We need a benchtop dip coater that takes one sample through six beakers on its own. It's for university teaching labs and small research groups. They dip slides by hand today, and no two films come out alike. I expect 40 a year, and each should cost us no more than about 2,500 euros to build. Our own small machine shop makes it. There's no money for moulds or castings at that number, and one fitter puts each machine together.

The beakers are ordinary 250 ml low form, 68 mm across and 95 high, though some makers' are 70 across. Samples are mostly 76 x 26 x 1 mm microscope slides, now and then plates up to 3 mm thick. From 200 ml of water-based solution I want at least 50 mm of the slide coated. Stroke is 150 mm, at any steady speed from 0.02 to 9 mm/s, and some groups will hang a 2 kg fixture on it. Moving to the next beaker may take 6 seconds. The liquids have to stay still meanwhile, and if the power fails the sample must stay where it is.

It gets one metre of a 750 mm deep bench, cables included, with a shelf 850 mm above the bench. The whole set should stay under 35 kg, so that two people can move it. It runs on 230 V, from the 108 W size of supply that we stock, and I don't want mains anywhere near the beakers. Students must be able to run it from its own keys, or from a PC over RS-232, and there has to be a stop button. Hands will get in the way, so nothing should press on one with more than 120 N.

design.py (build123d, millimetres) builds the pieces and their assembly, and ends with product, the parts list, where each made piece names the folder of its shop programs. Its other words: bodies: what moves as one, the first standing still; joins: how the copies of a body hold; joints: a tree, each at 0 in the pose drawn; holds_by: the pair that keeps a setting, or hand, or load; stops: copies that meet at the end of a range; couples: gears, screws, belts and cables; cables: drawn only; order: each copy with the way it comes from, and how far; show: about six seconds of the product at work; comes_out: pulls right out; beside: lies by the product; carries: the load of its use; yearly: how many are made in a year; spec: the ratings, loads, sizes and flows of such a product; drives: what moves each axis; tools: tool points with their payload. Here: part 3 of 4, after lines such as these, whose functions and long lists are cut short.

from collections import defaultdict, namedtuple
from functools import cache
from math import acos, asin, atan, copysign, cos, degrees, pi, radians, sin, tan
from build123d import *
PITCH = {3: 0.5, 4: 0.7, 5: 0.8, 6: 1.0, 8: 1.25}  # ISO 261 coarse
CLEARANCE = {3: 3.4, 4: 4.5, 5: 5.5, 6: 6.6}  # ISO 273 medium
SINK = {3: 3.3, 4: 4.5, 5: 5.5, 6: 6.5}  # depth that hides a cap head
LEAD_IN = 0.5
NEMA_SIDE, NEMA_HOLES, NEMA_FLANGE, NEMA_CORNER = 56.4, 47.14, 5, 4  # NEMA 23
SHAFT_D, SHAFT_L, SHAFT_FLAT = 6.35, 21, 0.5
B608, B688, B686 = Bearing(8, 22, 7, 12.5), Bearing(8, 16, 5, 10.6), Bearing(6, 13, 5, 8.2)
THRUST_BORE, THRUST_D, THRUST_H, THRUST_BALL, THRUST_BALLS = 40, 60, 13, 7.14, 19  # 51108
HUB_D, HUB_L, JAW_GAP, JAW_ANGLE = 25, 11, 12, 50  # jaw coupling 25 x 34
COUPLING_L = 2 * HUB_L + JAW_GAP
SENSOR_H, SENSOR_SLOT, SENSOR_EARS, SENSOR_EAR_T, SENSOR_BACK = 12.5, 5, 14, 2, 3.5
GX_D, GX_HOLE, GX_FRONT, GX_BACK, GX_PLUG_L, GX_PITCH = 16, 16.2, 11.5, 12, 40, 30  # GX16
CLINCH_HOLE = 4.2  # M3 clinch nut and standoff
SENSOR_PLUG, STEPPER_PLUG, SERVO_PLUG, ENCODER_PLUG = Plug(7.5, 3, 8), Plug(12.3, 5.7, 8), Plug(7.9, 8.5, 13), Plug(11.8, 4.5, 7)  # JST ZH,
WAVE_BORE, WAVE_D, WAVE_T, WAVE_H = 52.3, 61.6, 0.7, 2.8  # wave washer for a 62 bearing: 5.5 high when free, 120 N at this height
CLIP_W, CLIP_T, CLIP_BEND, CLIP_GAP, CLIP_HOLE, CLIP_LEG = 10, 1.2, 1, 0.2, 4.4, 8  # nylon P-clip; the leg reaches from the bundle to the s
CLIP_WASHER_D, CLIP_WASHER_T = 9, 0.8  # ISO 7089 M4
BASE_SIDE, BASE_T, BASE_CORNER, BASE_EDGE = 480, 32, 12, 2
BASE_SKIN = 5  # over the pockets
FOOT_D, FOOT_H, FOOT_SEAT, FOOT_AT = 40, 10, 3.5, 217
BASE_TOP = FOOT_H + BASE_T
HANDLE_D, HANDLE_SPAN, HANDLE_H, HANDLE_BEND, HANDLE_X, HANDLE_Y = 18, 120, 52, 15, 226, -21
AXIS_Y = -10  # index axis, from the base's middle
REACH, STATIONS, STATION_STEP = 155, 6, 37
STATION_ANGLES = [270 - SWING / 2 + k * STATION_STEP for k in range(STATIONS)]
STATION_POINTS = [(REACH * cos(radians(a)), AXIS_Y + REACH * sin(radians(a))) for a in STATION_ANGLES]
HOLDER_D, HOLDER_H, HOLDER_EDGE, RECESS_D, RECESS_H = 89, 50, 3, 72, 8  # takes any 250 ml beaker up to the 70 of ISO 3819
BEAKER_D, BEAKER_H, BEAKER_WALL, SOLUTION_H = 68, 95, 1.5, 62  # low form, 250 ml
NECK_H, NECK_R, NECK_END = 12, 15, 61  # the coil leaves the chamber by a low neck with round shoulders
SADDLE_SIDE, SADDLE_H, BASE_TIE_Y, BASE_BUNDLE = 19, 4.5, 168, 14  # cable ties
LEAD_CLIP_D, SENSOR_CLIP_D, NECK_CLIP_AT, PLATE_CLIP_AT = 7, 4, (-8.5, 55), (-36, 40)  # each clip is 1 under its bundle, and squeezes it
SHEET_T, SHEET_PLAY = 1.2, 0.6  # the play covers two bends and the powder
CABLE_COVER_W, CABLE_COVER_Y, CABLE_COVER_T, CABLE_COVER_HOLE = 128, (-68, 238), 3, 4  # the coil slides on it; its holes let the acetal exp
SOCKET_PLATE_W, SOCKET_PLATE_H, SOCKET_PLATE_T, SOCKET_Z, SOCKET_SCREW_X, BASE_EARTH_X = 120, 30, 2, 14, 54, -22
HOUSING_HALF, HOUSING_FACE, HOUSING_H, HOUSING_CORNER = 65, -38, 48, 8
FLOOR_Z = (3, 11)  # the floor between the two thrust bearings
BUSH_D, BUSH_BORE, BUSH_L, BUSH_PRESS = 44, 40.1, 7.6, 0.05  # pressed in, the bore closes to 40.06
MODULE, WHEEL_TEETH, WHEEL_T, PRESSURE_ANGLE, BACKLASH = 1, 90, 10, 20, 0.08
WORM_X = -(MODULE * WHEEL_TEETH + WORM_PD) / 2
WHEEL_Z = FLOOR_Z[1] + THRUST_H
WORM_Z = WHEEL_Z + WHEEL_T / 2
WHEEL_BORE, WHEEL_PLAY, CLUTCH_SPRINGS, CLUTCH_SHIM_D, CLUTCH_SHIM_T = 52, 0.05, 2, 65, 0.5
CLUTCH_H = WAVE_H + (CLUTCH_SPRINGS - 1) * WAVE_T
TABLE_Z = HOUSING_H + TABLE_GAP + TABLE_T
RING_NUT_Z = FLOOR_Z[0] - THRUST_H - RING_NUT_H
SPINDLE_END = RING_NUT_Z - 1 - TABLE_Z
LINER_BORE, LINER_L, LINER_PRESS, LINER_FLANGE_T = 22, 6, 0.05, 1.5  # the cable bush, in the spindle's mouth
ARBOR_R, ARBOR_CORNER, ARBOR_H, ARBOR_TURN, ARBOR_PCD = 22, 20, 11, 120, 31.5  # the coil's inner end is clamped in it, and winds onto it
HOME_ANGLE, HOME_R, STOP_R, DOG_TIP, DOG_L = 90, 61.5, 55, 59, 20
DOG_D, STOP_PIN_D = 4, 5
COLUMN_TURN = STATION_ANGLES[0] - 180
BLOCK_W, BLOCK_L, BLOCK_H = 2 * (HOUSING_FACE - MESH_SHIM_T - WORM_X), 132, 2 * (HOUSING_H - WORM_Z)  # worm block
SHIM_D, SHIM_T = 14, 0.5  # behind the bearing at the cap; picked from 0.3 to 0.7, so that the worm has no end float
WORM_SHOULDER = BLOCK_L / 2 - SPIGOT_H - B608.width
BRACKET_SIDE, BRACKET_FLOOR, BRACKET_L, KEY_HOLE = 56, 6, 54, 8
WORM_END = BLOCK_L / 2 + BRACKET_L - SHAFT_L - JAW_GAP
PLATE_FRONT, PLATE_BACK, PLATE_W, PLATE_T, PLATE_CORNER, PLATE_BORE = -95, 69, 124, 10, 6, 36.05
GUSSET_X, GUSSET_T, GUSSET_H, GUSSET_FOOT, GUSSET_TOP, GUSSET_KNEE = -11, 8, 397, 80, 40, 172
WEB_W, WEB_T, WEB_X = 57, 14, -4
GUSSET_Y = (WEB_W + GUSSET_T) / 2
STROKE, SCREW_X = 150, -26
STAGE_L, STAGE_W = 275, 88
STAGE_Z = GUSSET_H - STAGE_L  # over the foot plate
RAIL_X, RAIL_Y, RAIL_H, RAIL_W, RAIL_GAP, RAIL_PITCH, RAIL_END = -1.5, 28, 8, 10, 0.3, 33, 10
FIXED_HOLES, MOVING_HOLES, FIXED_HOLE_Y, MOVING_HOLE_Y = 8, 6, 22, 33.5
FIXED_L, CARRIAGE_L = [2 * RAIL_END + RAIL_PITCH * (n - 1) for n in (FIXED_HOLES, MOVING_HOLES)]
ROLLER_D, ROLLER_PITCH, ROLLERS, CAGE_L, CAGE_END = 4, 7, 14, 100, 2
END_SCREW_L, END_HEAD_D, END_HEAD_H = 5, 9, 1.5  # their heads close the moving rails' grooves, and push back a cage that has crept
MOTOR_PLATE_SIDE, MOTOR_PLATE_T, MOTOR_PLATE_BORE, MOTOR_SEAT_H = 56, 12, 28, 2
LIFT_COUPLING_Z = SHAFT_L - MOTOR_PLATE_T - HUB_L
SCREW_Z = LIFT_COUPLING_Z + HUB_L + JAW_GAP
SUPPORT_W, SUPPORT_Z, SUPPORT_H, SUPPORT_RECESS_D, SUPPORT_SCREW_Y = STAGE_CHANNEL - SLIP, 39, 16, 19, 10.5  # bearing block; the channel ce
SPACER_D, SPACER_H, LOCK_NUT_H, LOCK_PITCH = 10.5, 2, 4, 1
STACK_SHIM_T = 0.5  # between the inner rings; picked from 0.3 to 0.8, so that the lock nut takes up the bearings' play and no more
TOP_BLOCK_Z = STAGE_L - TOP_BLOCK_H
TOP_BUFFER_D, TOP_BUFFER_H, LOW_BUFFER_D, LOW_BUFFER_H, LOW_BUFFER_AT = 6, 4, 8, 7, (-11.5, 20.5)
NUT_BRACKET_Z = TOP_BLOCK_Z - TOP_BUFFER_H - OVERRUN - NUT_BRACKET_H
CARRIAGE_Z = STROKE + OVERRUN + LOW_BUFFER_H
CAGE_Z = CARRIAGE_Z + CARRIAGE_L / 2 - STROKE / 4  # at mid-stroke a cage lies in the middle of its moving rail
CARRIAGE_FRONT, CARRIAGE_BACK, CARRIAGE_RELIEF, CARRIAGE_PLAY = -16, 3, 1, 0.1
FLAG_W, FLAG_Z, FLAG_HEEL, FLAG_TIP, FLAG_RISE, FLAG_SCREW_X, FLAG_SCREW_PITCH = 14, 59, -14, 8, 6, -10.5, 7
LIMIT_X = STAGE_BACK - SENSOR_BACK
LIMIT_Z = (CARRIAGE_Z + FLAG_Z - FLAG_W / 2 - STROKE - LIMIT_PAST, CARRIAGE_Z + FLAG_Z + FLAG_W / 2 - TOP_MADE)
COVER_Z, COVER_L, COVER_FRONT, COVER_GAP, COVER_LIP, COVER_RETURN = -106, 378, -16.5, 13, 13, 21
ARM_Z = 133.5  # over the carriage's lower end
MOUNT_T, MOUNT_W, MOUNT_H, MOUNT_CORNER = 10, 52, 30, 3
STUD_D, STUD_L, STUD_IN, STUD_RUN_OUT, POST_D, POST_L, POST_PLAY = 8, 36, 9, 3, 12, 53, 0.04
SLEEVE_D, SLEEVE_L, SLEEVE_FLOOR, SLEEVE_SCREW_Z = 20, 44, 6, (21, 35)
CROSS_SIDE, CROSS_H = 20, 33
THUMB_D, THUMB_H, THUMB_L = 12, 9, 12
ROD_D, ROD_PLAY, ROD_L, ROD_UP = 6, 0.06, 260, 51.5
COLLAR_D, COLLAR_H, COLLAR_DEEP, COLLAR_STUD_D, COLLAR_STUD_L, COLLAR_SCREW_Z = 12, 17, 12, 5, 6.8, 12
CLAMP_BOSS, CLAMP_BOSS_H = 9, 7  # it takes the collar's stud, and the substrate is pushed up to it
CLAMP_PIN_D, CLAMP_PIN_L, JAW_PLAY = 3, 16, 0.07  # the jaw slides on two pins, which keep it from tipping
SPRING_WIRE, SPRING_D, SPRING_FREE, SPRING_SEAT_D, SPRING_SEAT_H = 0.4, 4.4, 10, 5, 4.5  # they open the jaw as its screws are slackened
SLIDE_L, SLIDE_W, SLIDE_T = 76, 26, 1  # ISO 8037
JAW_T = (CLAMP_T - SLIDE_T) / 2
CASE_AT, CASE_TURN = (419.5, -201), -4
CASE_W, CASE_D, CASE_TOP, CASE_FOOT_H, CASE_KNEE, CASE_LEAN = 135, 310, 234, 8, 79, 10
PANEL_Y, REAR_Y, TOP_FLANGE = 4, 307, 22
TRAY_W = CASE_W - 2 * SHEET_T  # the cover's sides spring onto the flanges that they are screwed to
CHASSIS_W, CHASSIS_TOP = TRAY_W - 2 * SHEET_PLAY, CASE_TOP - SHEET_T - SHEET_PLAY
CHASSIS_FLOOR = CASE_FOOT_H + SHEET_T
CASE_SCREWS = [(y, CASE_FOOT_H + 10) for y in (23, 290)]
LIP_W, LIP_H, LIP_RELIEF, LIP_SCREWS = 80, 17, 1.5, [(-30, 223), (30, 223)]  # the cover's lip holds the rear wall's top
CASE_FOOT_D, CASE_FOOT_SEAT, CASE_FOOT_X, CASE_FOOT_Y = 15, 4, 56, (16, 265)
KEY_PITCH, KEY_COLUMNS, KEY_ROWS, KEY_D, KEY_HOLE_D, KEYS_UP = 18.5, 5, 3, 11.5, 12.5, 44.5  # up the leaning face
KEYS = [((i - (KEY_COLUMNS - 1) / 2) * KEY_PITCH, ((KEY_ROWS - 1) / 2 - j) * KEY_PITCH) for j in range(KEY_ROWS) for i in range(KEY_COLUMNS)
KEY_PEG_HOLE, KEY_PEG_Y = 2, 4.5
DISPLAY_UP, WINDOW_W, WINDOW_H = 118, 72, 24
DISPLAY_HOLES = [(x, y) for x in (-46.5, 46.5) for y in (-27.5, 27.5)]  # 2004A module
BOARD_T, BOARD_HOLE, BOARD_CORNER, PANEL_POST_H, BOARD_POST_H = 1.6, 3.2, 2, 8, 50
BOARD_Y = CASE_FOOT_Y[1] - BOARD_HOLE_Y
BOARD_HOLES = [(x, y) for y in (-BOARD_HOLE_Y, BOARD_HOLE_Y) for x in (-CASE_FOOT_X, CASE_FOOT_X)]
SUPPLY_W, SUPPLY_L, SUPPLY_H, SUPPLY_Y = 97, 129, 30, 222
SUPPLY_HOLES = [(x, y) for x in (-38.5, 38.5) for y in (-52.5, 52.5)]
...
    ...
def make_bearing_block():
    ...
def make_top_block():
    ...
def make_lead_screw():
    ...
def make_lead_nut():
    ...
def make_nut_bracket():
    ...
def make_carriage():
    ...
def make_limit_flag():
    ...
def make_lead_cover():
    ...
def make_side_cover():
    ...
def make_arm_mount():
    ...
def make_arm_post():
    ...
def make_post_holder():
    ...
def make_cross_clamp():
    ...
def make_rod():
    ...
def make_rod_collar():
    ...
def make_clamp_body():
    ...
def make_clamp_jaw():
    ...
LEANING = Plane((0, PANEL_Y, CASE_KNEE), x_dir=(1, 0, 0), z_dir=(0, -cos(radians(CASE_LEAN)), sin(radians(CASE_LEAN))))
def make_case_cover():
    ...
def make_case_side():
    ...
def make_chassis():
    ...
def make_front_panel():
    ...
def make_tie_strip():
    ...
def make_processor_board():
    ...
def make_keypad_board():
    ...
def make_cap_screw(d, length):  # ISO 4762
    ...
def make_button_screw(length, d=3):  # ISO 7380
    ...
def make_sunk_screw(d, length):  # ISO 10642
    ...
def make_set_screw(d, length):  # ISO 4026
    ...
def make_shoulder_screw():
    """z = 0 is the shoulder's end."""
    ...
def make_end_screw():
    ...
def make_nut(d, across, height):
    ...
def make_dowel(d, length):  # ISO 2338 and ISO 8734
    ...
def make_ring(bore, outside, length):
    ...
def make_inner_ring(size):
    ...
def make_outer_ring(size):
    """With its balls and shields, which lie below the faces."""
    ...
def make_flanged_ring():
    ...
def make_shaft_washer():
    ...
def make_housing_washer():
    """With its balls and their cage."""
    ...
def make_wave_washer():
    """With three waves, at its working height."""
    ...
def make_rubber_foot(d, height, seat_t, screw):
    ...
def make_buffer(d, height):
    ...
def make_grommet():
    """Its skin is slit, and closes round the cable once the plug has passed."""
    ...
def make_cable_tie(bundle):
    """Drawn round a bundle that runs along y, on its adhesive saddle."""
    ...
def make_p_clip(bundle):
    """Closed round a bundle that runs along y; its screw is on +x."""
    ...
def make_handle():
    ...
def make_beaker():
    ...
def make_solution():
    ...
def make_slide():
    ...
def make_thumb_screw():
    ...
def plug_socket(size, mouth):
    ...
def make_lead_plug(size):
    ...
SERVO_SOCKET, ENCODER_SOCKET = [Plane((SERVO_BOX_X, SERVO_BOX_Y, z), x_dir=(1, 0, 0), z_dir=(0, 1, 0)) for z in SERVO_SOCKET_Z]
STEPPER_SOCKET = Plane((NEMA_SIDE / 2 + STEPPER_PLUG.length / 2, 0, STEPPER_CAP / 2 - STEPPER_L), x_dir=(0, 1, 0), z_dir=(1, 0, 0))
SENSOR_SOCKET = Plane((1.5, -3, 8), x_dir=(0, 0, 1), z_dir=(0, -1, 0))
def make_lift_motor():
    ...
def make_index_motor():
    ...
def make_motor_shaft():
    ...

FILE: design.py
def sector(inside, outside, z, middle, angle):
    plane = Plane.XZ.rotated((0, 0, middle - angle / 2))
    revolve(outline([(inside, z[0]), (outside, z[0]), (outside, z[1]), (inside, z[1])], plane), Axis.Z, angle)


HUB_SCREWS = [Plane((0, 0, HUB_L / 2), z_dir=way).offset(tip + 8).location for way, tip in (((1, 0, 0), SHAFT_D / 2 - SHAFT_FLAT), ((0, -1, 0), SHAFT_D / 2))]


@cache
def make_coupling_hub():
    with BuildPart() as hub:
        Cylinder(HUB_D / 2, HUB_L, align=LOW)
        for middle in (45, 225):
            sector(6.5, HUB_D / 2, (HUB_L, HUB_L + JAW_GAP - 1), middle, JAW_ANGLE)
        Hole(SHAFT_D / 2 + 0.005)
        with Locations(*HUB_SCREWS):
            Cylinder(2, 18, mode=Mode.SUBTRACT)
    return hub.part


@cache
def make_coupling_spider():
    with BuildPart() as spider:
        Cylinder(6.4, JAW_GAP, align=LOW)
        for middle in range(0, 360, 90):
            sector(6, HUB_D / 2, (0, JAW_GAP), middle, 90 - JAW_ANGLE)
        Hole(3.5)
    return spider.part


def guide_rail(side, length):
    """A hardened rail with a 90 degree groove, beside the rollers' line."""
    vee, h = ROLLER_D / 2 ** 0.5, RAIL_H / 2
    points = [(-h, RAIL_GAP), (RAIL_GAP - vee, RAIL_GAP), (0, vee), (vee - RAIL_GAP, RAIL_GAP), (h, RAIL_GAP), (h, RAIL_W), (-h, RAIL_W)]
    extrude(outline([(x, side * y) for x, y in points[::side]], Plane.XY), length / 2, both=True)


FIXED_RAIL_SCREWS = Holes("clear", 3, *on("-X", -RAIL_H / 2, [(FIXED_HOLE_Y - RAIL_Y, z) for z in row(FIXED_HOLES, RAIL_PITCH)]), RAIL_H, sink=SINK[3])
MOVING_RAIL_THREADS = {
    "carriage": Holes("tap", 4, *on("-X", -RAIL_H / 2, [(MOVING_HOLE_Y - RAIL_Y, z) for z in row(MOVING_HOLES, RAIL_PITCH)]), RAIL_H),
    **{way: Holes("tap", 3, *on(way, z, [(0, MOVING_HOLE_Y - RAIL_Y)]), END_SCREW_L + 1, True) for way, z in zip(("-Z", "+Z"), span(CARRIAGE_L))}}

@cache
def make_fixed_rail():
    with BuildPart() as rail:
        guide_rail(-1, FIXED_L)
        with Locations(*mouths(FIXED_RAIL_SCREWS)):
            CounterBoreHole(CLEARANCE[3] / 2, 2.9, SINK[3], RAIL_H)
    return rail.part


@cache
def make_moving_rail():
    with BuildPart() as rail:
        guide_rail(1, CARRIAGE_L)
        drill(MOVING_RAIL_THREADS)
    return rail.part


@cache
def make_roller_cage():
    with BuildPart() as cage:
        Box(RAIL_H - 0.5, RAIL_GAP, CAGE_L)
        with Locations(*[Plane((0, 0, z), z_dir=(1, (-1) ** k, 0)) for k, z in enumerate(row(ROLLERS, ROLLER_PITCH))]):
            Cylinder(ROLLER_D / 2 - 0.01, ROLLER_D - 0.2)
        with Locations(*[(0, 0, z) for z in span(CAGE_L - CAGE_END)]):  # its ends fill the grooves
            Box(ROLLER_D - 0.4, ROLLER_D - 0.4, CAGE_END, rotation=(0, 0, 45))
    return cage.part


SENSOR_SCREWS = [Pos(0, y, SENSOR_EAR_T) for y in span(SENSOR_EARS)]


@cache
def make_photo_sensor():
    with BuildPart() as sensor:
        block((-7.5, SENSOR_BACK), span(6), (0, SENSOR_H))
        block((-7.5, -0.5), span(6), row(2, SENSOR_SLOT, SENSOR_H / 2), Mode.SUBTRACT)
        with BuildSketch():
            SlotCenterToCenter(SENSOR_EARS, 2 * SENSOR_BACK - 0.4, rotation=90)
        extrude(amount=SENSOR_EAR_T)
        with Locations(*SENSOR_SCREWS):
            Hole(1.6)
        plug_socket(SENSOR_PLUG, SENSOR_SOCKET)
    return sensor.part


@cache
def make_panel_socket(pins):
    """GX16; z = 0 is the panel's back."""
    with BuildPart() as socket:
        revolve(solid([(6, -GX_BACK), (6, -7.5), (GX_D / 2, -7.5), (GX_D / 2, -2.5), (9.5, -2.5), (9.5, 0), (GX_D / 2, 0), (GX_D / 2, GX_FRONT - 0.4), (GX_D / 2 - 0.4, GX_FRONT)]), Axis.Z)
        with Locations((0, 0, 1)):
            Cylinder(6.6, GX_FRONT, align=LOW, mode=Mode.SUBTRACT)
            with PolarLocations(3.8, pins):
                Cylinder(0.5, 8, align=LOW)
        block(span(2.2), (6, 7.2), (1, GX_FRONT), Mode.SUBTRACT)  # keyway
    return socket.part


@cache
def make_cable_plug(pins):
    """As it sits in its socket."""
    with BuildPart() as plug:
        revolve(solid([(6.45, 1), (6.45, GX_FRONT), (GX_D / 2, GX_FRONT), (GX_D / 2, 4.5), (9.5, 4.5), (9.5, 15), (8.5, 15), (8.5, 29), (5.5, 32), (5.5, GX_PLUG_L)]), Axis.Z)
        block(span(1.8), (6, 6.9), (1, GX_FRONT))  # key
        block(span(17), span(5), (34, 39))  # cable clamp
        with Locations((0, 0, 1)), PolarLocations(3.8, pins):
            Cylinder(0.55, 9, align=LOW, mode=Mode.SUBTRACT)
    return plug.part


@cache
def make_clinch_nut():
    with BuildPart() as nut:
        revolve(outline([(1.5, -0.9), (CLINCH_HOLE / 2, -0.9), (CLINCH_HOLE / 2, 0), (3.15, 0), (3.15, 1.5), (1.5, 1.5)]), Axis.Z)
    return nut.part


@cache
def make_clinch_stud(d, length):
    with BuildPart() as stud:
        revolve(solid([(d / 2, 0), (d / 2, length - 0.12 * d), (0.39 * d, length)]), Axis.Z)
    return stud.part


def make_weld_stud(d, length):  # ISO 13918 PT
    with BuildPart() as stud:
        add(make_clinch_stud(d, length))
        Cylinder((d + 1.5) / 2, WELD_FLANGE_T, align=LOW)
    return stud.part


@cache
def make_panel_post():
    with BuildPart() as post:
        with Locations((0, 0, -SHEET_T - PANEL_POST_H)):
            Cylinder(5 / 2, PANEL_POST_H, align=LOW)
            Cylinder(3 / 2, PANEL_POST_H - 1, align=LOW, mode=Mode.SUBTRACT)
    return post.part


@cache
def make_board_post():
    with BuildPart() as post:
        with BuildSketch():
            RegularPolygon(5.5 / 2, 6, major_radius=False)
        extrude(amount=BOARD_POST_H)
        with Locations((0, 0, 0), (0, 0, BOARD_POST_H)):
            Hole(3 / 2, 10)
    return post.part


def make_display():
    with BuildPart() as display:
        Box(98, 60, BOARD_T, align=HIGH)
        Box(96.8, 39.5, 7.6, align=LOW)
        with Locations((0, 0, 7.6)):
            Box(77, 25.2, 0.5, align=HIGH, mode=Mode.SUBTRACT)
        block((-40.3, 0.4), (26.2, 28.8), (-10, 0))  # pin header
        with Locations(*DISPLAY_HOLES):
            Hole(3.5 / 2)
    return display.part


@cache
def make_key():
    with BuildPart() as key:
        Box(12, 12, 3.6, align=LOW)
        with Locations((0, -KEY_PEG_Y), (0, KEY_PEG_Y)):
            Cylinder(0.9, 1.5, align=HIGH)
        revolve(solid([(3.5, 3), (3.5, 6), (6.6, 6), (6.6, 7), (KEY_D / 2, 7), (KEY_D / 2, 11.5, 1.8), (1, 11.5)]), Axis.Z)
    return key.part


TERMINAL_Y, TERMINAL_Z, TERMINAL_BLOCK = 8.5 - SUPPLY_L / 2, 18, row(2, 67, 12)
TERMINAL_X = dict(zip(("L", "N", "PE", "0V a", "0V b", "24V a", "24V b"), row(7, -9.5, 12)))


def make_power_supply():
    with BuildPart() as supply:
        Box(SUPPLY_W, SUPPLY_L, SUPPLY_H, align=LOW)
        block(span(SUPPLY_W), (-SUPPLY_L / 2, 17 - SUPPLY_L / 2), (8, SUPPLY_H), Mode.SUBTRACT)
        block(TERMINAL_BLOCK, row(2, 13, TERMINAL_Y), (8, TERMINAL_Z + 3))
        with Locations(*[(x, TERMINAL_Y, TERMINAL_Z) for x in TERMINAL_X.values()]):
            Box(8, 13, 3, align=LOW, mode=Mode.SUBTRACT)
        with Locations((0, 8.5, SUPPLY_H)), GridLocations(8, 8, 10, 12):
            Box(4.5, 4.5, 1, align=HIGH, mode=Mode.SUBTRACT)
        with Locations(*SUPPLY_HOLES):
            Hole(3 / 2, 4)
    return supply.part


def make_terminal_cover():
    """It clips over the supply's terminal screws; the wires come in under its front edge."""
    with BuildPart() as cover:
        block((TERMINAL_BLOCK[0] - 1, TERMINAL_BLOCK[1] + 1), row(2, 17, TERMINAL_Y), (TERMINAL_Z - 4, TERMINAL_Z + 4))
        block(TERMINAL_BLOCK, row(2, 17, TERMINAL_Y), (TERMINAL_Z - 4, TERMINAL_Z + 3), Mode.SUBTRACT)
    return cover.part


@cache
def make_motor_drive():
    with BuildPart() as drive:
        Box(DRIVE_W, DRIVE_L, DRIVE_EAR, align=LOW)
        Box(DRIVE_W, DRIVE_BODY_L, DRIVE_H - 10, align=LOW)
        with Locations(*[(DRIVE_W / 2, 0, z) for z in row(7, 8, 35)]):  # fins
            Box(16, DRIVE_L, 4, mode=Mode.SUBTRACT)
        with Locations(*[(0, y, DRIVE_H - 10) for y in row(4, 24)]):  # plug-in terminals: signals, feedback, motor, supply
            Box(11, 21, 10, align=LOW)
        with Locations((0, -DRIVE_HOLE_Y), (0, DRIVE_HOLE_Y)):
            Hole(CLEARANCE[3] / 2)
    return drive.part


INLET_SCREWS = Holes("sunk", 3, *on("+Z", 3, both(INLET_SCREW_X, [0])), 3)


def make_mains_inlet():
    with BuildPart() as inlet:
        with BuildSketch():
            RectangleRounded(31, 51.5, 2)
            SlotCenterToCenter(2 * INLET_SCREW_X, 10)
        extrude(amount=3)
        with BuildSketch():
            RectangleRounded(INLET_W - INLET_PLAY, INLET_H - INLET_PLAY, 2)
        extrude(amount=-24)
        block(span(24), (-21.5, -5.5), (-14, 3), Mode.SUBTRACT)  # C14 mouth
        with Locations((-7, -14.5, -14), (7, -14.5, -14), (0, -11, -14)):
            Box(2, 4, 13, align=LOW)
        block(span(22), (-3.5, 4), (3, 4))  # fuse drawer
        block(span(18), (8, 20), (3, 7))  # rocker
        with Locations((-7, 14, -24), (7, 14, -24), (0, -11, -24)):  # tabs
            Box(4.8, 0.8, 8, align=HIGH)
        drill({"screws": INLET_SCREWS})
    return inlet.part


def boot_sections(wall):
    sizes = [(INLET_W - INLET_PLAY - BOOT_GRIP, INLET_H - INLET_PLAY - BOOT_GRIP, 2 - BOOT_GRIP / 2)] * 2 + [(BOOT_NECK, BOOT_NECK, 4)] * 2
    return [outline([(x * (w / 2 + wall), y * (h / 2 + wall), r + wall) for x, y in ((-1, -1), (1, -1), (1, 1), (-1, 1))], Plane.XY.offset(z)) for (w, h, r), z in zip(sizes, BOOT_Z)]


def make_inlet_boot():
    with BuildPart() as boot:
        loft(boot_sections(BOOT_WALL), ruled=True)
        loft(boot_sections(0), ruled=True, mode=Mode.SUBTRACT)
    return boot.part


GLAND = Plane((0, STOP_SIDE / 2, GLAND_Z), x_dir=(1, 0, 0), z_dir=(0, 1, 0))


def make_stop_box():
    with BuildPart() as box:
        with BuildSketch():
            RectangleRounded(STOP_SIDE, STOP_SIDE, STOP_CORNER)
        extrude(amount=STOP_BOX_H)
        fillet(box.edges().group_by(Axis.Z)[-1], 3)
        with BuildSketch(GLAND):
            RegularPolygon(GLAND_FLATS / 2, 6, major_radius=False)
        extrude(amount=5)
        with Locations(GLAND):
            Cylinder(GLAND_FLATS / 2 - 1, GLAND_L, align=LOW)
        fillet(box.edges().group_by(Axis.Y)[-1], 5)
    return box.part


def make_stop_button():
    """z = 0 is the box's lid."""
    r = STOP_HEAD_D / 2
    with BuildPart() as button:
        revolve(solid([(14.75, 0), (14.75, 11, 1.2), (9, 11), (9, 20), (r, 20, 1.5), (r, STOP_RISE, 9.5), (1, STOP_RISE)]), Axis.Z)
    return button.part


def make_serial_socket():
    """DE-9 with threaded inserts; z = 0 is the panel's back."""
    with BuildPart() as socket:
        with BuildSketch():
            RectangleRounded(30.8, 12.5, 1)
        extrude(amount=-4)
        extrude(outline([(-7.2, -4, 2), (7.2, -4, 2), (8.6, 4, 2), (-8.6, 4, 2)], Plane.XY), 6)
        Box(SERIAL_W - 1, SERIAL_H - 1, 9, align=HIGH)
        with Locations(*[(x, y, 6) for n, y in ((5, 1.42), (4, -1.42)) for x in row(n, 2.77)]):
            Hole(0.55, 5)
        with Locations((-SERIAL_SCREW_X, 0), (SERIAL_SCREW_X, 0)):
            Hole(3 / 2)
    return socket.part


@cache
def make_ring_terminal():
    with BuildPart() as terminal:
        Cylinder(4, TERMINAL_T, align=LOW)
        block(span(4), (0, 7), (0, TERMINAL_T))
        block(span(4), (7, TERMINAL_L), (0, 4))
        Hole(2.15)
    return terminal.part


# ---------------------------------------------------------------- places
FLIP, ON_EDGE = Rot(180, 0, 0), Rot(90, 0, 0)
BASE = Pos(0, 0, FOOT_H)
STATION = [Pos(x, y, BASE_TOP) * Rot(0, 0, a) for (x, y), a in zip(STATION_POINTS, STATION_ANGLES)]
BEAKER = [Pos(x, y, BASE_TOP + HOLDER_H - RECESS_H) * Rot(0, 0, a) for (x, y), a in zip(STATION_POINTS, (100, 215, 250, 280, 265, 110))]
SOCKET_PLATE = BASE * Plane((0, BASE_SIDE / 2, SOCKET_Z), x_dir=(-1, 0, 0), z_dir=(0, 1, 0)).location
INDEX = Pos(0, AXIS_Y, BASE_TOP)
TURRET = INDEX * Rot(0, 0, COLUMN_TURN)
TABLE = TURRET * Pos(0, 0, TABLE_Z)
WHEEL, RING_NUT = TURRET * Pos(0, 0, WHEEL_Z), TURRET * Pos(0, 0, RING_NUT_Z)
ARBOR = TABLE * Pos(0, 0, SPINDLE_END - LINER_FLANGE_T) * Rot(0, 0, ARBOR_TURN)
GUARD = INDEX * Pos(0, 0, HOUSING_H)
THRUST = [INDEX * Pos(0, 0, FLOOR_Z[1]), INDEX * Pos(0, 0, FLOOR_Z[0]) * FLIP]
HOME = INDEX * Rot(0, 0, HOME_ANGLE) * Pos(HOME_R, 0, HOUSING_H)
BLOCK = INDEX * Pos(WORM_X, 0, WORM_Z)
MESH_SHIM = BLOCK * Plane.YZ.offset(BLOCK_W / 2).location
WORM = BLOCK * Rot(-90, 0, 0) * Rot(0, 0, -90)
WORM_BEARINGS = [WORM * Pos(0, 0, z) for z in (-WORM_SHOULDER - B608.width, WORM_SHOULDER)]
WORM_CAP = BLOCK * Pos(0, -BLOCK_L / 2, 0) * ON_EDGE
BRACKET = BLOCK * Pos(0, BLOCK_L / 2, 0) * Rot(-90, 0, 0)
INDEX_MOTOR = BRACKET * Pos(0, 0, BRACKET_L) * FLIP
GUSSETS = {side: TABLE * Pos(GUSSET_X, side * GUSSET_Y, PLATE_T) for side in (-1, 1)}
WEB = TABLE * Pos(WEB_X, 0, PLATE_T)
STAGE = TABLE * Pos(SCREW_X, 0, PLATE_T + STAGE_Z)
LIFT_MOTOR = STAGE * Pos(0, 0, -MOTOR_PLATE_T)
SCREW = STAGE * Rot(0, 0, 180)
SCREW_BEARINGS = [SCREW * Pos(0, 0, SUPPORT_Z), SCREW * Pos(0, 0, SUPPORT_Z + SUPPORT_H) * FLIP]
COUPLINGS = [WORM * Pos(0, 0, WORM_END - HUB_L), SCREW * Pos(0, 0, LIFT_COUPLING_Z)]
HUBS = [at * half for at in COUPLINGS for half in (Location(), Pos(0, 0, COUPLING_L) * FLIP)]
NUT = STAGE * Pos(0, 0, NUT_BRACKET_Z)
CARRIAGE = STAGE * Pos(0, 0, CARRIAGE_Z)
LIMITS = [STAGE * Pos(LIMIT_X, -STAGE_W / 2, z) * ON_EDGE for z in LIMIT_Z]
LEAD_COVER = STAGE * Pos(0, -STAGE_W / 2, 0) * ON_EDGE
FLAG = CARRIAGE * Pos(0, -STAGE_W / 2 - FLAG_RISE, FLAG_Z) * ON_EDGE
COVER = STAGE * Pos(0, -STAGE_W / 2 - COVER_GAP - SHEET_T, COVER_Z) * ON_EDGE
MOUNT = CARRIAGE * Pos(CARRIAGE_FRONT, 0, ARM_Z)
ARM = MOUNT * Pos(-MOUNT_T, 0, 0) * Rot(0, -90, 0)
CROSS = CARRIAGE * Pos(-REACH - SCREW_X, 0, ARM_Z)
SLEEVE = CROSS * Pos(CROSS_SIDE / 2, 0, 0) * Rot(0, 90, 0)
CLAMP = CROSS * Pos(0, 0, ROD_UP - ROD_L + COLLAR_DEEP - COLLAR_H)
CASE = Pos(*CASE_AT, 0) * Rot(0, 0, CASE_TURN)
PANEL = CASE * LEANING.location
KEYPAD = PANEL * Pos(0, KEYS_UP, -SHEET_T - PANEL_POST_H - BOARD_T)
DISPLAY = PANEL * Pos(0, DISPLAY_UP, -SHEET_T - PANEL_POST_H)
BOARD = CASE * Pos(0, BOARD_Y, CHASSIS_FLOOR + BOARD_POST_H)
SUPPLY = CASE * Pos(0, SUPPLY_Y, CHASSIS_FLOOR)
SUPPLY_SCREWS = [SUPPLY * Pos(x, y, -SHEET_T) * FLIP for x, y in SUPPLY_HOLES]
DRIVES = [CASE * Pos(x, DRIVE_Y, CHASSIS_FLOOR) for x in (-DRIVE_X, DRIVE_X)]
CASE_FEET = [CASE * Pos(x, y, CASE_FOOT_H) for y in CASE_FOOT_Y for x in (-CASE_FOOT_X, CASE_FOOT_X)]
CASE_SIDES = [CASE * Plane((side * CASE_W / 2, y, z), z_dir=(side, 0, 0)).location for side in (-1, 1) for y, z in CASE_SCREWS]
TIE_STUDS = [CASE * Pos(0, y, CHASSIS_TOP) * FLIP for y in TIE_STUD_Y]


def rear(x, z, out=0):
    """A place on the keypad unit's rear wall, with z pointing out."""
    return CASE * Plane((x, REAR_Y + out, z), x_dir=(-1, 0, 0), z_dir=(0, 1, 0)).location


def heads(place, holes, out=0):
    """Where the screws of a hole table bear."""
    return [place * at * Pos(0, 0, out - holes.sink) for at in mouths(holes)]


def rails(z):
    return [STAGE * Pos(RAIL_X, side * RAIL_Y, z) * turn for side, turn in ((1, Location()), (-1, FLIP))]


SOCKETS = [[SOCKET_PLATE * Pos(-x, 0), rear(CASE_SOCKET_AT[0] - x, CASE_SOCKET_AT[1], -SHEET_T)] for x in row(3, GX_PITCH)]
INLET, STOP_SOCKET, SERIAL = rear(*INLET_AT), rear(*STOP_SOCKET_AT, -SHEET_T), rear(*SERIAL_AT, -SHEET_T)
STOP = Pos(*STOP_AT, 0)
SENSOR_PLUGS = [at * SENSOR_SOCKET.location for at in (HOME, *LIMITS)]
INDEX_MOTOR_PLUG, LIFT_MOTOR_PLUGS = INDEX_MOTOR * STEPPER_SOCKET.location, [LIFT_MOTOR * at.location for at in (SERVO_SOCKET, ENCODER_SOCKET)]
EARTHS = [rear(EARTH_X, z) * FLIP for z in EARTH_Z]
BASE_EARTH = BASE * Plane(BASE_HOLES["earth"].points[0], x_dir=(0, 0, -1), z_dir=(0, 1, 0)).location
COVER_STUD = CASE * Plane((TRAY_W / 2, *COVER_STUD_AT), x_dir=(0, 0, -1), z_dir=(-1, 0, 0)).location
LUGS = [EARTHS[0] * Pos(0, 0, SHEET_T) * Rot(0, 0, 180), EARTHS[1] * Pos(0, 0, SHEET_T) * Rot(0, 0, -45),  # from the inlet, to the supply,
        EARTHS[1] * Pos(0, 0, SHEET_T + TERMINAL_T) * Rot(0, 0, -115), COVER_STUD * Pos(0, 0, WELD_FLANGE_T),  # the two ends of the cover's wire,
        BASE_EARTH * Pos(0, 0, WASHER_T)]  # and on the base
LUG_TOPS = [LUGS[k] * Pos(0, 0, TERMINAL_T) for k in (0, 2, 3)]
MAINS_TIE = CASE * Plane((MAINS_TIE_AT[0], DRIVE_Y + DRIVE_BODY_L / 2, MAINS_TIE_AT[1]), x_dir=(-1, 0, 0), z_dir=(0, 1, 0)).location
BASE_TIE = BASE * Pos(0, BASE_TIE_Y, BASE_T - BASE_SKIN) * Rot(0, 180, 0)
NECK_CLIP = BASE * Pos(*NECK_CLIP_AT, NECK_H) * FLIP
SENSOR_CLIP, MOTOR_CLIP = [TABLE * Pos(PLATE_CLIP_AT[0], side * PLATE_CLIP_AT[1], PLATE_T) * Rot(0, 0, 180) for side in (-1, 1)]
CLIP_SEATS = [at for place, holes in ((BASE, BASE_HOLES["clip"]), (TABLE, PLATE_HOLES["clips"])) for at in heads(place, holes, 2 * CLIP_T + CLIP_GAP)]

if __name__ == "__main__":
    assembly = Compound(children=[
        BASE * make_base_plate(),  # Base plate-1
        *[at * FLIP * make_rubber_foot(FOOT_D, FOOT_H, FOOT_SEAT, 6) for at in heads(BASE, BASE_HOLES["feet"])],  # Foot
        *[at * make_cap_screw(6, 16) for at in heads(BASE, BASE_HOLES["feet"], FOOT_SEAT)],  # Foot screw
        *[Pos(x, HANDLE_Y, BASE_TOP) * make_handle() for x in (-HANDLE_X, HANDLE_X)],  # Handle
        *[at * make_cap_screw(6, 25) for at in heads(BASE, BASE_HOLES["handles"])],  # Handle screw
        *[at * holder for holder in [make_beaker_holder()] for at in STATION],  # Beaker holder
        *[at * make_cap_screw(6, 20) for at in heads(BASE, BASE_HOLES["holders"])],  # Holder screw
        *[at * make_beaker() for at in BEAKER],  # Beaker
        *[at * Pos(0, 0, HOLDER_H - RECESS_H + BEAKER_WALL) * make_solution() for at in STATION],  # Solution
        *[at * make_grommet() for at in heads(BASE, BASE_HOLES["grommets"])],  # Grommet
        BASE_TIE * make_cable_tie(BASE_BUNDLE),  # Base tie-1
        *[at * make_p_clip(LEAD_CLIP_D) for at in (NECK_CLIP, MOTOR_CLIP)],  # Lead clip
        SENSOR_CLIP * make_p_clip(SENSOR_CLIP_D),  # Sensor clip-1
        *[at * make_ring(4.3, CLIP_WASHER_D, CLIP_WASHER_T) for at in CLIP_SEATS],  # Clip washer
        *[at * Pos(0, 0, CLIP_WASHER_T) * make_button_screw(10, 4) for at in CLIP_SEATS],  # Clip screw
        BASE * Pos(0, 0, -CABLE_COVER_T) * make_cable_cover(),  # Cable cover-1
        *[at * make_button_screw(8) for at in heads(BASE, BASE_HOLES["cover"], CABLE_COVER_T)],  # Cable cover screw
        SOCKET_PLATE * make_socket_plate(),  # Socket plate-1
        *[at * make_button_screw(8) for at in heads(BASE, BASE_HOLES["sockets"], SOCKET_PLATE_T)],  # Socket plate screw
        *[at * make_panel_socket(4) for at in SOCKETS[0]],  # Motor socket
        *[at * make_panel_socket(8) for at in SOCKETS[1]],  # Feedback socket
        *[at * make_panel_socket(7) for at in SOCKETS[2]],  # Index socket
        *[pair[k] * Pos(0, 0, t) * make_nut(GX_D, 18, 2) for k, t in enumerate((SOCKET_PLATE_T, SHEET_T)) for pair in SOCKETS],  # Socket nut
        *[at * make_cable_plug(4) for at in SOCKETS[0]],  # Motor plug
        *[at * make_cable_plug(8) for at in SOCKETS[1]],  # Feedback plug
        *[at * make_cable_plug(7) for at in SOCKETS[2]],  # Index plug

        INDEX * make_index_housing(),  # Index housing-1
        *[at * make_dowel(5, 16) for at in heads(BASE, BASE_HOLES["dowels"], -8)],  # Housing dowel
        *[at * make_cap_screw(6, 25) for at in heads(BASE, BASE_HOLES["housing"])],  # Housing screw
        INDEX * Pos(0, 0, (sum(FLOOR_Z) - BUSH_L) / 2) * make_guide_bush(),  # Guide bush-1
        *[at * make_housing_washer() for at in THRUST],  # Thrust housing washer
        *[at * Pos(0, 0, THRUST_H) * FLIP * make_shaft_washer() for at in THRUST],  # Thrust shaft washer
        TABLE * make_index_table(),  # Index table-1
        WHEEL * make_worm_wheel(),  # Worm wheel-1
        *[WHEEL * Pos(0, 0, WHEEL_T + k * WAVE_T) * make_wave_washer() for k in range(CLUTCH_SPRINGS)],  # Clutch spring
        WHEEL * Pos(0, 0, WHEEL_T + CLUTCH_H) * make_ring(WHEEL_BORE + 0.1, CLUTCH_SHIM_D, CLUTCH_SHIM_T),  # Clutch shim-1
        RING_NUT * make_ring_nut(),  # Ring nut-1
        heads(RING_NUT, RING_NUT_HOLES["lock"])[0] * make_set_screw(4, 8),  # Ring nut screw-1
        ARBOR * make_cable_bush(),  # Cable bush-1
        ARBOR * make_cable_arbor(),  # Cable arbor-1
        *[at * make_cap_screw(3, 16) for at in heads(ARBOR, ARBOR_HOLES["table"])],  # Arbor screw
        heads(TABLE, TABLE_HOLES["dog"], -TABLE_HOLES["dog"].depth)[0] * make_dowel(DOG_D, DOG_L),  # Home dog-1
        *[at * make_dowel(STOP_PIN_D, 20) for at in heads(INDEX, HOUSING_HOLES["stops"], -10)],  # Stop pin
        HOME * make_photo_sensor(),  # Home sensor-1
        *[HOME * at * make_button_screw(8) for at in SENSOR_SCREWS],  # Home sensor screw
        *[at * make_lead_plug(SENSOR_PLUG) for at in SENSOR_PLUGS],  # Sensor plug
        GUARD * make_dog_guard(),  # Dog guard-1
        *[at * make_cap_screw(4, 20) for at in heads(GUARD, GUARD_HOLES["housing"])],  # Guard screw
        MESH_SHIM * make_mesh_shim(),  # Mesh shim-1
        BLOCK * make_worm_block(),  # Worm block-1
        *[at * make_cap_screw(4, 40) for at in heads(BLOCK, BLOCK_HOLES["housing"])],  # Worm block screw
        WORM * make_worm(),  # Worm-1
        WORM * Pos(0, 0, -WORM_SHOULDER) * make_ring(B608.bore + 0.1, SHIM_D, SHIM_T),  # Worm shim-1
        *[at * make_inner_ring(B608) for at in WORM_BEARINGS],  # Worm bearing inner
        *[at * make_outer_ring(B608) for at in WORM_BEARINGS],  # Worm bearing outer
        WORM_CAP * make_worm_cap(),  # Worm cap-1
        *[at * make_cap_screw(3, 12) for at in heads(WORM_CAP, WORM_CAP_HOLES["block"])],  # Worm cap screw
        BRACKET * make_motor_bracket(),  # Motor bracket-1

        *[at * make_cap_screw(3, 12) for at in heads(BRACKET, BRACKET_HOLES["block"])],  # Bracket screw
        INDEX_MOTOR * make_index_motor(),  # Index motor-1
        WORM * Pos(0, 0, BLOCK_L / 2 + BRACKET_L) * FLIP * make_motor_shaft(),  # Index motor shaft-1
        *[at * make_cap_screw(4, 16) for at in heads(BRACKET, BRACKET_HOLES["motor"], NEMA_FLANGE)],  # Index motor screw
        INDEX_MOTOR_PLUG * make_lead_plug(STEPPER_PLUG),  # Stepper plug-1
        *[at * make_coupling_hub() for at in HUBS],  # Coupling hub
        *[at * Pos(0, 0, HUB_L) * make_coupling_spider() for at in COUPLINGS],  # Coupling spider
        *[hub * at * make_set_screw(4, 8) for hub in HUBS for at in HUB_SCREWS],  # Hub screw

        TABLE * make_foot_plate(),  # Foot plate-1
        heads(TABLE, TABLE_HOLES["dowel"], -8)[0] * make_dowel(4, 16),  # Table dowel-1
        *[at * make_cap_screw(6, 16) for at in heads(TABLE, PLATE_HOLES["table"])],  # Foot plate screw
        GUSSETS[-1] * make_near_gusset(),  # Near gusset-1
        GUSSETS[1] * make_far_gusset(),  # Far gusset-1
        *[at * make_cap_screw(4, 16) for at in heads(TABLE, PLATE_HOLES["gussets"])],  # Gusset screw
        WEB * make_web_plate(),  # Web plate-1
        *[at * make_sunk_screw(4, 16) for side in (-1, 1) for at in heads(GUSSETS[side], GUSSET_HOLES[side]["web"])],  # Web screw
        WEB * make_motor_hatch(),  # Motor hatch-1

        STAGE * make_stage_body(),  # Stage body-1
        *[at * make_cap_screw(4, 16) for at in heads(STAGE, STAGE_HOLES["gussets"])],  # Stage screw
        STAGE * make_motor_plate(),  # Motor plate-1
        *[at * make_cap_screw(4, 16) for at in heads(STAGE, MOTOR_PLATE_HOLES["stage"])],  # Motor plate screw
        *[at * make_dowel(3, 12) for at in heads(STAGE, MOTOR_PLATE_HOLES["dowels"], -6)],  # Motor plate dowel
        LIFT_MOTOR * make_lift_motor(),  # Lift motor-1
        SCREW * Pos(0, 0, -MOTOR_PLATE_T) * make_motor_shaft(),  # Lift motor shaft-1
        *[at * make_button_screw(16, 4) for at in heads(STAGE, MOTOR_PLATE_HOLES["motor"], NEMA_FLANGE)],  # Lift motor screw
        LIFT_MOTOR_PLUGS[0] * make_lead_plug(SERVO_PLUG),  # Servo plug-1
        LIFT_MOTOR_PLUGS[1] * make_lead_plug(ENCODER_PLUG),  # Encoder plug-1
        STAGE * Pos(0, 0, SUPPORT_Z) * make_bearing_block(),  # Bearing block-1
        STAGE * Pos(0, 0, TOP_BLOCK_Z) * make_top_block(),  # Top block-1
        *[at * make_cap_screw(3, 10) for at in heads(STAGE, STAGE_HOLES["blocks"])],  # Block screw
        SCREW * Pos(0, 0, SCREW_Z) * make_lead_screw(),  # Lead screw-1
        *[at * make_inner_ring(B688) for at in SCREW_BEARINGS],  # Screw bearing inner
        *[at * make_flanged_ring() for at in SCREW_BEARINGS],  # Screw bearing outer
        SCREW * Pos(0, 0, TOP_BLOCK_Z) * make_inner_ring(B686),  # Top bearing inner-1
        SCREW * Pos(0, 0, TOP_BLOCK_Z) * make_outer_ring(B686),  # Top bearing outer-1
        SCREW * Pos(0, 0, SUPPORT_Z + B688.width) * make_ring(B688.bore + 0.1, SPACER_D, SUPPORT_H - 2 * B688.width - STACK_SHIM_T),  # Inner spacer-1
        SCREW_BEARINGS[1] * Pos(0, 0, B688.width) * make_ring(B688.bore + 0.1, SPACER_D, STACK_SHIM_T),  # Bearing shim-1
        SCREW * Pos(0, 0, SUPPORT_Z - SPACER_H) * make_ring(B688.bore + 0.1, SPACER_D, SPACER_H),  # Bearing spacer-1
        SCREW * Pos(0, 0, SUPPORT_Z - SPACER_H - LOCK_NUT_H) * make_nut(8, 13, LOCK_NUT_H),  # Screw lock nut-1
        NUT * make_lead_nut(),  # Lead nut-1
        NUT * make_nut_bracket(),  # Nut bracket-1
        *[at * make_shoulder_screw() for at in heads(NUT, NUT_BRACKET_HOLES["nut"])],  # Lead nut screw
        *[STAGE * Pos(0, y, TOP_BLOCK_Z) * make_buffer(TOP_BUFFER_D, TOP_BUFFER_H) for y in (-SUPPORT_SCREW_Y, SUPPORT_SCREW_Y)],  # Top buffer
        *[STAGE * Pos(LOW_BUFFER_AT[0], y) * FLIP * make_buffer(LOW_BUFFER_D, LOW_BUFFER_H) for y in (-LOW_BUFFER_AT[1], LOW_BUFFER_AT[1])],  # Low buffer
        *[at * make_fixed_rail() for at in rails(FIXED_Z)],  # Fixed rail
        *[at * make_roller_cage() for at in rails(CAGE_Z)],  # Roller cage
        *[at * make_moving_rail() for at in rails(CARRIAGE_Z + CARRIAGE_L / 2)],  # Moving rail
        *[CARRIAGE * Pos(RAIL_X, y, z) * turn * make_end_screw() for z, turn in ((0, FLIP), (CARRIAGE_L, Location())) for y in span(2 * MOVING_HOLE_Y)],  # Rail end screw
        *[at * make_cap_screw(3, 12) for rail in rails(FIXED_Z) for at in heads(rail, FIXED_RAIL_SCREWS)],  # Fixed rail screw
        CARRIAGE * make_carriage(),  # Carriage-1
        *[at * make_cap_screw(4, 12) for at in heads(CARRIAGE, CARRIAGE_HOLES["rails"])],  # Moving rail screw
        *[at * make_cap_screw(3, 8) for at in heads(CARRIAGE, CARRIAGE_HOLES["bracket"])],  # Nut bracket screw
        *[at * make_set_screw(4, 5) for at in heads(CARRIAGE, CARRIAGE_HOLES["preload"], 5 - CARRIAGE_HOLES["preload"].depth)],  # Preload screw
        *[at * make_photo_sensor() for at in LIMITS],  # Limit sensor
        *[limit * at * make_button_screw(8) for limit in LIMITS for at in SENSOR_SCREWS],  # Limit sensor screw
        LEAD_COVER * make_lead_cover(),  # Lead cover-1
        *[at * make_button_screw(6) for at in heads(STAGE, STAGE_HOLES["lead cover"], SHEET_T)],  # Lead cover screw
        FLAG * make_limit_flag(),  # Limit flag-1
        *[at * make_ring(3.2, 6, FLAG_RISE) for at in heads(CARRIAGE, CARRIAGE_HOLES["flag"])],  # Flag spacer
        *[at * make_button_screw(12) for at in heads(CARRIAGE, CARRIAGE_HOLES["flag"], FLAG_RISE + SHEET_T)],  # Flag screw
        COVER * make_side_cover(),  # Side cover-1
        *[at * make_ring(3.2, 6, COVER_GAP) for at in heads(STAGE, STAGE_HOLES["cover"])],  # Cover spacer
        *[at * make_cap_screw(3, 20) for at in heads(STAGE, STAGE_HOLES["cover"], COVER_GAP + SHEET_T)],  # Side cover screw

        MOUNT * make_arm_mount(),  # Arm mount-1
        *[at * make_cap_screw(4, 12) for at in heads(MOUNT, MOUNT_HOLES["carriage"])],  # Arm mount screw
        ARM * Pos(0, 0, STUD_L - STUD_IN) * make_arm_post(),  # Arm post-1
        ARM * make_nut(8, 13, LOCK_NUT_H),  # Post nut-1
        SLEEVE * make_post_holder(),  # Post holder-1
        *[at * make_set_screw(4, 4) for at in heads(SLEEVE, SLEEVE_HOLES["post"], -POST_PLAY / 2)],  # Post screw
        CROSS * make_cross_clamp(),  # Cross clamp-1
        SLEEVE * Pos(0, 0, SLEEVE_FLOOR) * make_cap_screw(5, 12),  # Cross clamp screw-1
        CROSS * Pos(0, (ROD_PLAY - ROD_D) / 2 - THUMB_L, 0) * ON_EDGE * make_thumb_screw(),  # Thumb screw-1
        CROSS * Pos(0, 0, ROD_UP - ROD_L) * make_rod(),  # Rod-1
        CLAMP * make_rod_collar(),  # Rod collar-1
        heads(CLAMP, COLLAR_HOLES["rod"], -ROD_PLAY / 2)[0] * make_set_screw(3, 3),  # Collar screw-1
        CLAMP * make_clamp_body(),  # Clamp body-1
        CLAMP * make_clamp_jaw(),  # Clamp jaw-1
        *[at * make_button_screw(14) for at in heads(CLAMP, JAW_HOLES["body"])],  # Jaw screw
        *[at * make_ring(SPRING_D - 2 * SPRING_WIRE, SPRING_D, SPRING_SEAT_H + SLIDE_T) for at in heads(CLAMP, JAW_HOLES["springs"], -SPRING_SEAT_H)],  # Jaw spring
        *[at * make_dowel(CLAMP_PIN_D, CLAMP_PIN_L) for at in heads(CLAMP, CLAMP_HOLES["pins"], -JAW_T)],  # Jaw pin
        *[heads(CLAMP, holes, -LEAD_IN)[0] * make_set_screw(3, 3) for holes in (*PIN_SCREWS.values(), *GIB_SCREWS.values())],  # Pin screw
        CLAMP * Pos(0, 0, -CLAMP_BOSS_H) * make_slide(),  # Glass slide-1

        CASE * make_chassis(),  # Chassis-1
        CASE * make_front_panel(),  # Front panel-1
        CASE * make_case_cover(),  # Case cover-1
        CASE * Pos(-CASE_W / 2, 0, 0) * make_case_side(),  # Case side-1
        *[at * make_button_screw(6) for at in CASE_SIDES],  # Case screw
        *[at * Pos(0, 0, -2 * SHEET_T) * FLIP * make_clinch_nut() for at in CASE_SIDES],  # Flange nut
        *[rear(*p, SHEET_T) * make_button_screw(6) for p in LIP_SCREWS],  # Lip screw
        *[rear(*p, -SHEET_T) * FLIP * make_clinch_nut() for p in LIP_SCREWS],  # Wall nut
        *[at * make_rubber_foot(CASE_FOOT_D, CASE_FOOT_H, CASE_FOOT_SEAT, 3) for at in CASE_FEET],  # Case foot
        *[at * Pos(0, 0, -CASE_FOOT_SEAT) * FLIP * make_button_screw(10) for at in CASE_FEET],  # Case foot screw
        *[at * Pos(0, 0, 2 * SHEET_T) * make_clinch_nut() for at in CASE_FEET[:2]],  # Panel nut
        CASE * Pos(0, 0, CHASSIS_TOP - 2 * SHEET_T) * make_tie_strip(),  # Tie strip-1
        *[at * make_clinch_stud(3, 6) for at in TIE_STUDS],  # Tie stud
        *[at * Pos(0, 0, 2 * SHEET_T) * make_nut(3, 5.5, 2.4) for at in TIE_STUDS],  # Tie nut
        *[PANEL * Pos(x, y) * make_panel_post() for x, y in PANEL_POSTS],  # Panel post
        KEYPAD * make_keypad_board(),  # Keypad board-1
        *[KEYPAD * Pos(x, y, BOARD_T) * make_key() for x, y in KEYS],  # Key
        DISPLAY * make_display(),  # Display-1
        *[PANEL * Pos(x, y, -SHEET_T - PANEL_POST_H - BOARD_T) * FLIP * make_button_screw(6) for x, y in PANEL_POSTS],  # Panel screw
        SUPPLY * make_power_supply(),  # Power supply-1
        SUPPLY * make_terminal_cover(),  # Terminal cover-1
        *[at * make_ring(3.1, 6.2, SPRING_WASHER_T) for at in SUPPLY_SCREWS],  # Supply washer
        *[at * Pos(0, 0, SPRING_WASHER_T) * make_button_screw(4) for at in SUPPLY_SCREWS],  # Supply screw
        DRIVES[0] * make_motor_drive(),  # Index driver-1
        DRIVES[1] * make_motor_drive(),  # Servo driver-1
        *[at * Pos(0, y, -SHEET_T) * FLIP * make_clinch_nut() for at in DRIVES for y in (-DRIVE_HOLE_Y, DRIVE_HOLE_Y)],  # Driver nut
        *[at * Pos(0, y, DRIVE_EAR) * make_button_screw(8) for at in DRIVES for y in (-DRIVE_HOLE_Y, DRIVE_HOLE_Y)],  # Driver screw
        BOARD * make_processor_board(),  # Processor board-1
        *[BOARD * Pos(x, y, -BOARD_POST_H) * make_board_post() for x, y in BOARD_HOLES],  # Board post
        *[BOARD * Pos(x, y, -BOARD_POST_H - SHEET_T) * FLIP * make_button_screw(6) for x, y in BOARD_HOLES[:2]],  # Board post screw
        *[BOARD * Pos(x, y, BOARD_T) * make_button_screw(6) for x, y in BOARD_HOLES],  # Board screw
        INLET * make_mains_inlet(),  # Mains inlet-1
        INLET * make_inlet_boot(),  # Inlet boot-1
        MAINS_TIE * make_cable_tie(2 * MAINS_D),  # Mains tie-1
        *[at * make_sunk_screw(3, 8) for at in heads(INLET, INLET_SCREWS)],  # Inlet screw
        SERIAL * make_serial_socket(),  # Serial socket-1
        *[SERIAL * Pos(x, 0, SHEET_T) * make_button_screw(6) for x in (-SERIAL_SCREW_X, SERIAL_SCREW_X)],  # Serial screw
        *[INLET * Pos(x, 0, -SHEET_T) * Rot(180, 0, 30) * make_nut(3, 5.5, 2.4) for x in (-INLET_SCREW_X, INLET_SCREW_X)],  # Inlet nut
        STOP_SOCKET * make_panel_socket(2),  # Stop socket-1
        STOP_SOCKET * Pos(0, 0, SHEET_T) * make_nut(GX_D, 18, 2),  # Socket nut-7
        STOP_SOCKET * make_cable_plug(2),  # Stop plug-1
        STOP * make_stop_box(),  # Stop box-1
        STOP * Pos(0, 0, STOP_BOX_H) * make_stop_button(),  # Stop button-1
        *[at * make_clinch_stud(4, 10) for at in EARTHS],  # Earth stud
        COVER_STUD * make_weld_stud(4, 10),  # Cover stud-1
        *[at * make_ring_terminal() for at in LUGS],  # Earth terminal
        *[at * make_ring(4.3, 8, WASHER_T) for at in [*LUG_TOPS, BASE_EARTH]],  # Earth washer
        *[at * Pos(0, 0, WASHER_T) * make_nut(4, 7, 3.2) for at in LUG_TOPS],  # Earth nut
        LUGS[4] * Pos(0, 0, TERMINAL_T) * make_button_screw(8, 4),  # Earth screw-1
    ])


# ---------------------------------------------------------------- product
def point(place, *at):
    return [round(v, 3) for v in (place * Pos(*at)).position]


def heading(place, way):
    return [round(v, 5) for v in (place * Pos(*WAYS.get(way, way))).position - place.position]


def copies(name, last, first=1):
    return [f"{name}-{k}" for k in range(first, last + 1)]


def put(names, way=None, travel=40, place=Location()):
    step = {"put": [names] if isinstance(names, str) else names}
    return {**step, "from": heading(place, way), "travel": travel} if way else step


def group(name, *steps):
    return {"group": name, "steps": list(steps)}


def pairs(names, others, how):
    return [[a, b, how] for a, b in zip(names, [others] * len(names) if isinstance(others, str) else others)]


def thread(d, start, end, male=False, pitch=None):
    return {"male": male, "d": d, "pitch": pitch or PITCH[d], "from": list(start), "to": list(end)}


def tapped(table):
    """The threads of a hole table."""
    return [thread(h.size, p, Vector(p) - Vector(WAYS[h.way]) * h.depth) for h in table.values() if h.kind == "tap" for p in h.points]


def made(material, finish, names):
    return {name: {"folder": name.lower().replace(" ", "_"), "material": material, "finish": finish} for name in names}


def standard(code, *names, finish="stainless steel"):
    return {name: {"bought": code, "finish": finish} for name in names}


def unit(name, material, finish, grams, **more):
    return {"bought": name, "material": material, "finish": finish, "grams": grams, **more}


def cable(d, colour, *points):
    """points: (body, place, position, direction)"""
    return {"d": d, "finish": f"{colour} plastic", "through": [[body, point(place, *at), heading(place, way)] for body, place, at, way in points]}


def wire(d, colour, *points):
    return cable(d, colour, *[("base", *p) for p in points])


BLACK, STOP_UNIT = "black anodised", "emergency stop station 68 x 68, 40 mm head, twist release, 1 NC, 10 A, with cable gland"
SUPPLY_UNIT = "enclosed power supply 230 V to 24 V 108 W, 4.5 A, 129 x 97 x 30, with terminal cover"
GX_PINS = {"Motor": 4, "Feedback": 8, "Index": 7, "Stop": 2}
PIECES = {
    **made("aluminium 6061-T6", BLACK, [
        "Base plate", "Index housing", "Index table", "Worm block", "Worm cap", "Motor bracket", "Foot plate", "Near gusset", "Far gusset", "Web plate", "Motor hatch",
        "Stage body", "Motor plate", "Bearing block", "Top block", "Nut bracket", "Carriage", "Arm mount", "Post holder", "Cross clamp", "Clamp body", "Clamp jaw", "Dog guard"]),
    **made("acetal (POM)", "black plastic", ["Beaker holder", "Cable cover", "Cable bush", "Cable arbor"]),
    **made("phosphor bronze", "bronze", ["Guide bush", "Worm wheel", "Ring nut", "Lead nut"]),
    **made("case-hardening steel 16MnCr5", "ground steel", ["Worm"]),
    **made("stainless steel 303", "stainless steel", ["Lead screw", "Rod collar"]),
    **made("stainless steel 420", "stainless steel", ["Arm post", "Rod"]),  # hardened and ground, to bear a knock at the clamp
    **made("steel DC01", "black paint", ["Socket plate", "Side cover"]),
    **made("stainless steel 304", "stainless steel", ["Mesh shim"]),
    **made("steel DC01", "zinc steel", ["Limit flag", "Lead cover", "Tie strip"]),
    **made("steel DC01", "#d2d2d0 paint", ["Chassis", "Case cover", "Case side"]),
    **made("steel DC01", "#3a4ba0 paint", ["Front panel"]),
    **made("FR4", "green plastic", ["Processor board", "Keypad board"]),
    **standard("ISO4762 M6x16", "Foot screw", "Foot plate screw"),
    **standard("ISO4762 M6x20", "Holder screw"),
    **standard("ISO4762 M6x25", "Handle screw", "Housing screw"),
    **standard("ISO4762 M5x12", "Cross clamp screw"),
    **standard("ISO4762 M4x12", "Moving rail screw", "Arm mount screw", finish="blackened steel"),
    **standard("ISO4762 M4x16", "Index motor screw", "Gusset screw", "Stage screw", "Motor plate screw", finish="blackened steel"),
    **standard("ISO7380 M4x16", "Lift motor screw", finish="blackened steel"),
    **standard("ISO4762 M4x20", "Guard screw", finish="blackened steel"),
    **standard("ISO4762 M4x40", "Worm block screw", finish="blackened steel"),
    **standard("ISO4762 M3x8", "Nut bracket screw", finish="blackened steel"),
    **standard("ISO4762 M3x10", "Block screw", finish="blackened steel"),
    **standard("ISO4762 M3x12", "Worm cap screw", "Bracket screw", "Fixed rail screw", finish="blackened steel"),
    **standard("ISO4762 M3x16", "Arbor screw"),
    **standard("ISO4762 M3x20", "Side cover screw"),
    **standard("ISO10642 M4x16", "Web screw", finish="blackened steel"),
    **standard("ISO7380 M4x8", "Earth screw"),
    **standard("ISO7380 M4x10", "Clip screw", finish="blackened steel"),
    **standard("ISO7089 M4", "Clip washer", finish="blackened steel"),
    **standard("ISO10642 M3x8", "Inlet screw"),
    **standard("ISO7380 M3x4", "Supply screw"),
    **standard("ISO7380 M3x6", "Lead cover screw", "Case screw", "Lip screw", "Panel screw", "Board post screw", "Board screw", "Serial screw"),
    **standard("ISO7380 M3x8", "Cable cover screw", "Socket plate screw", "Home sensor screw", "Limit sensor screw", "Driver screw"),
    **standard("ISO7380 M3x10", "Case foot screw"),
    **standard("ISO7380 M3x12", "Flag screw"),
    **standard("ISO7380 M3x14", "Jaw screw"),
    **standard("ISO4026 M3x3", "Collar screw", finish="blackened steel"),
    **standard("ISO4026 M3x3", "Pin screw"),
    **standard("ISO4026 M4x4", "Post screw", finish="blackened steel"),
    **standard("ISO4026 M4x5", "Preload screw", finish="blackened steel"),
    **standard("ISO4026 M4x8", "Hub screw", finish="blackened steel"),
    **standard("ISO4026 M4x8", "Ring nut screw", finish="brass"),  # locks the nut without marring the spindle's thread
    **standard("ISO4032 M3", "Tie nut", "Inlet nut"),
    **standard("ISO4032 M4", "Earth nut"),
    **standard("ISO4035 M8", "Post nut"),
    **standard("ISO4035 M8x1", "Screw lock nut"),
    **standard("ISO2338 3x12", "Motor plate dowel"),
    **standard("ISO2338 4x16", "Table dowel"),
    **standard("ISO2338 5x16", "Housing dowel"),
    **standard("CLINCH M3", "Flange nut", "Wall nut", "Panel nut", "Driver nut", finish="zinc steel"),
    **standard("STUD M3x6", "Tie stud", finish="zinc steel"),
    **standard("STUD M4x10", "Earth stud", finish="zinc steel"),
    **standard("BEARING 608", "Worm bearing inner", "Worm bearing outer", finish="ground steel"),
    **standard("BEARING 686", "Top bearing inner", "Top bearing outer", finish="ground steel"),
    **standard("FOOT 6x4", "Top buffer", finish="black rubber"),
    **standard("FOOT 8x7", "Low buffer", finish="black rubber"),
    "Home dog": unit("dowel pin ISO 8734 4 m6 x 20, hardened", "bearing steel 100Cr6", "ground steel", 2),
    "Stop pin": unit("dowel pin ISO 8734 5 m6 x 20, hardened", "bearing steel 100Cr6", "ground steel", 3),
    "Jaw pin": unit("dowel pin ISO 8734 3 m6 x 16, hardened stainless C1", "stainless steel 420", "ground steel", 0.9),
    "Clutch spring": unit("wave spring washer for bearing 6206, 61.6 x 52.3 x 0.7, free height 5.5, 120 N at 2.8", "spring steel", "bright steel", 4.6, flexible=True),
    "Clutch shim": unit("shim ring DIN 988 52 x 65 x 0.5", "steel", "ground steel", 4.7),  # keeps the springs off the aluminium
    **{f"Thrust {part}": unit("thrust ball bearing 51108, its ball cage drawn with the housing washer", "bearing steel 100Cr6", "ground steel", grams) for part, grams in (("housing washer", 74), ("shaft washer", 46))},
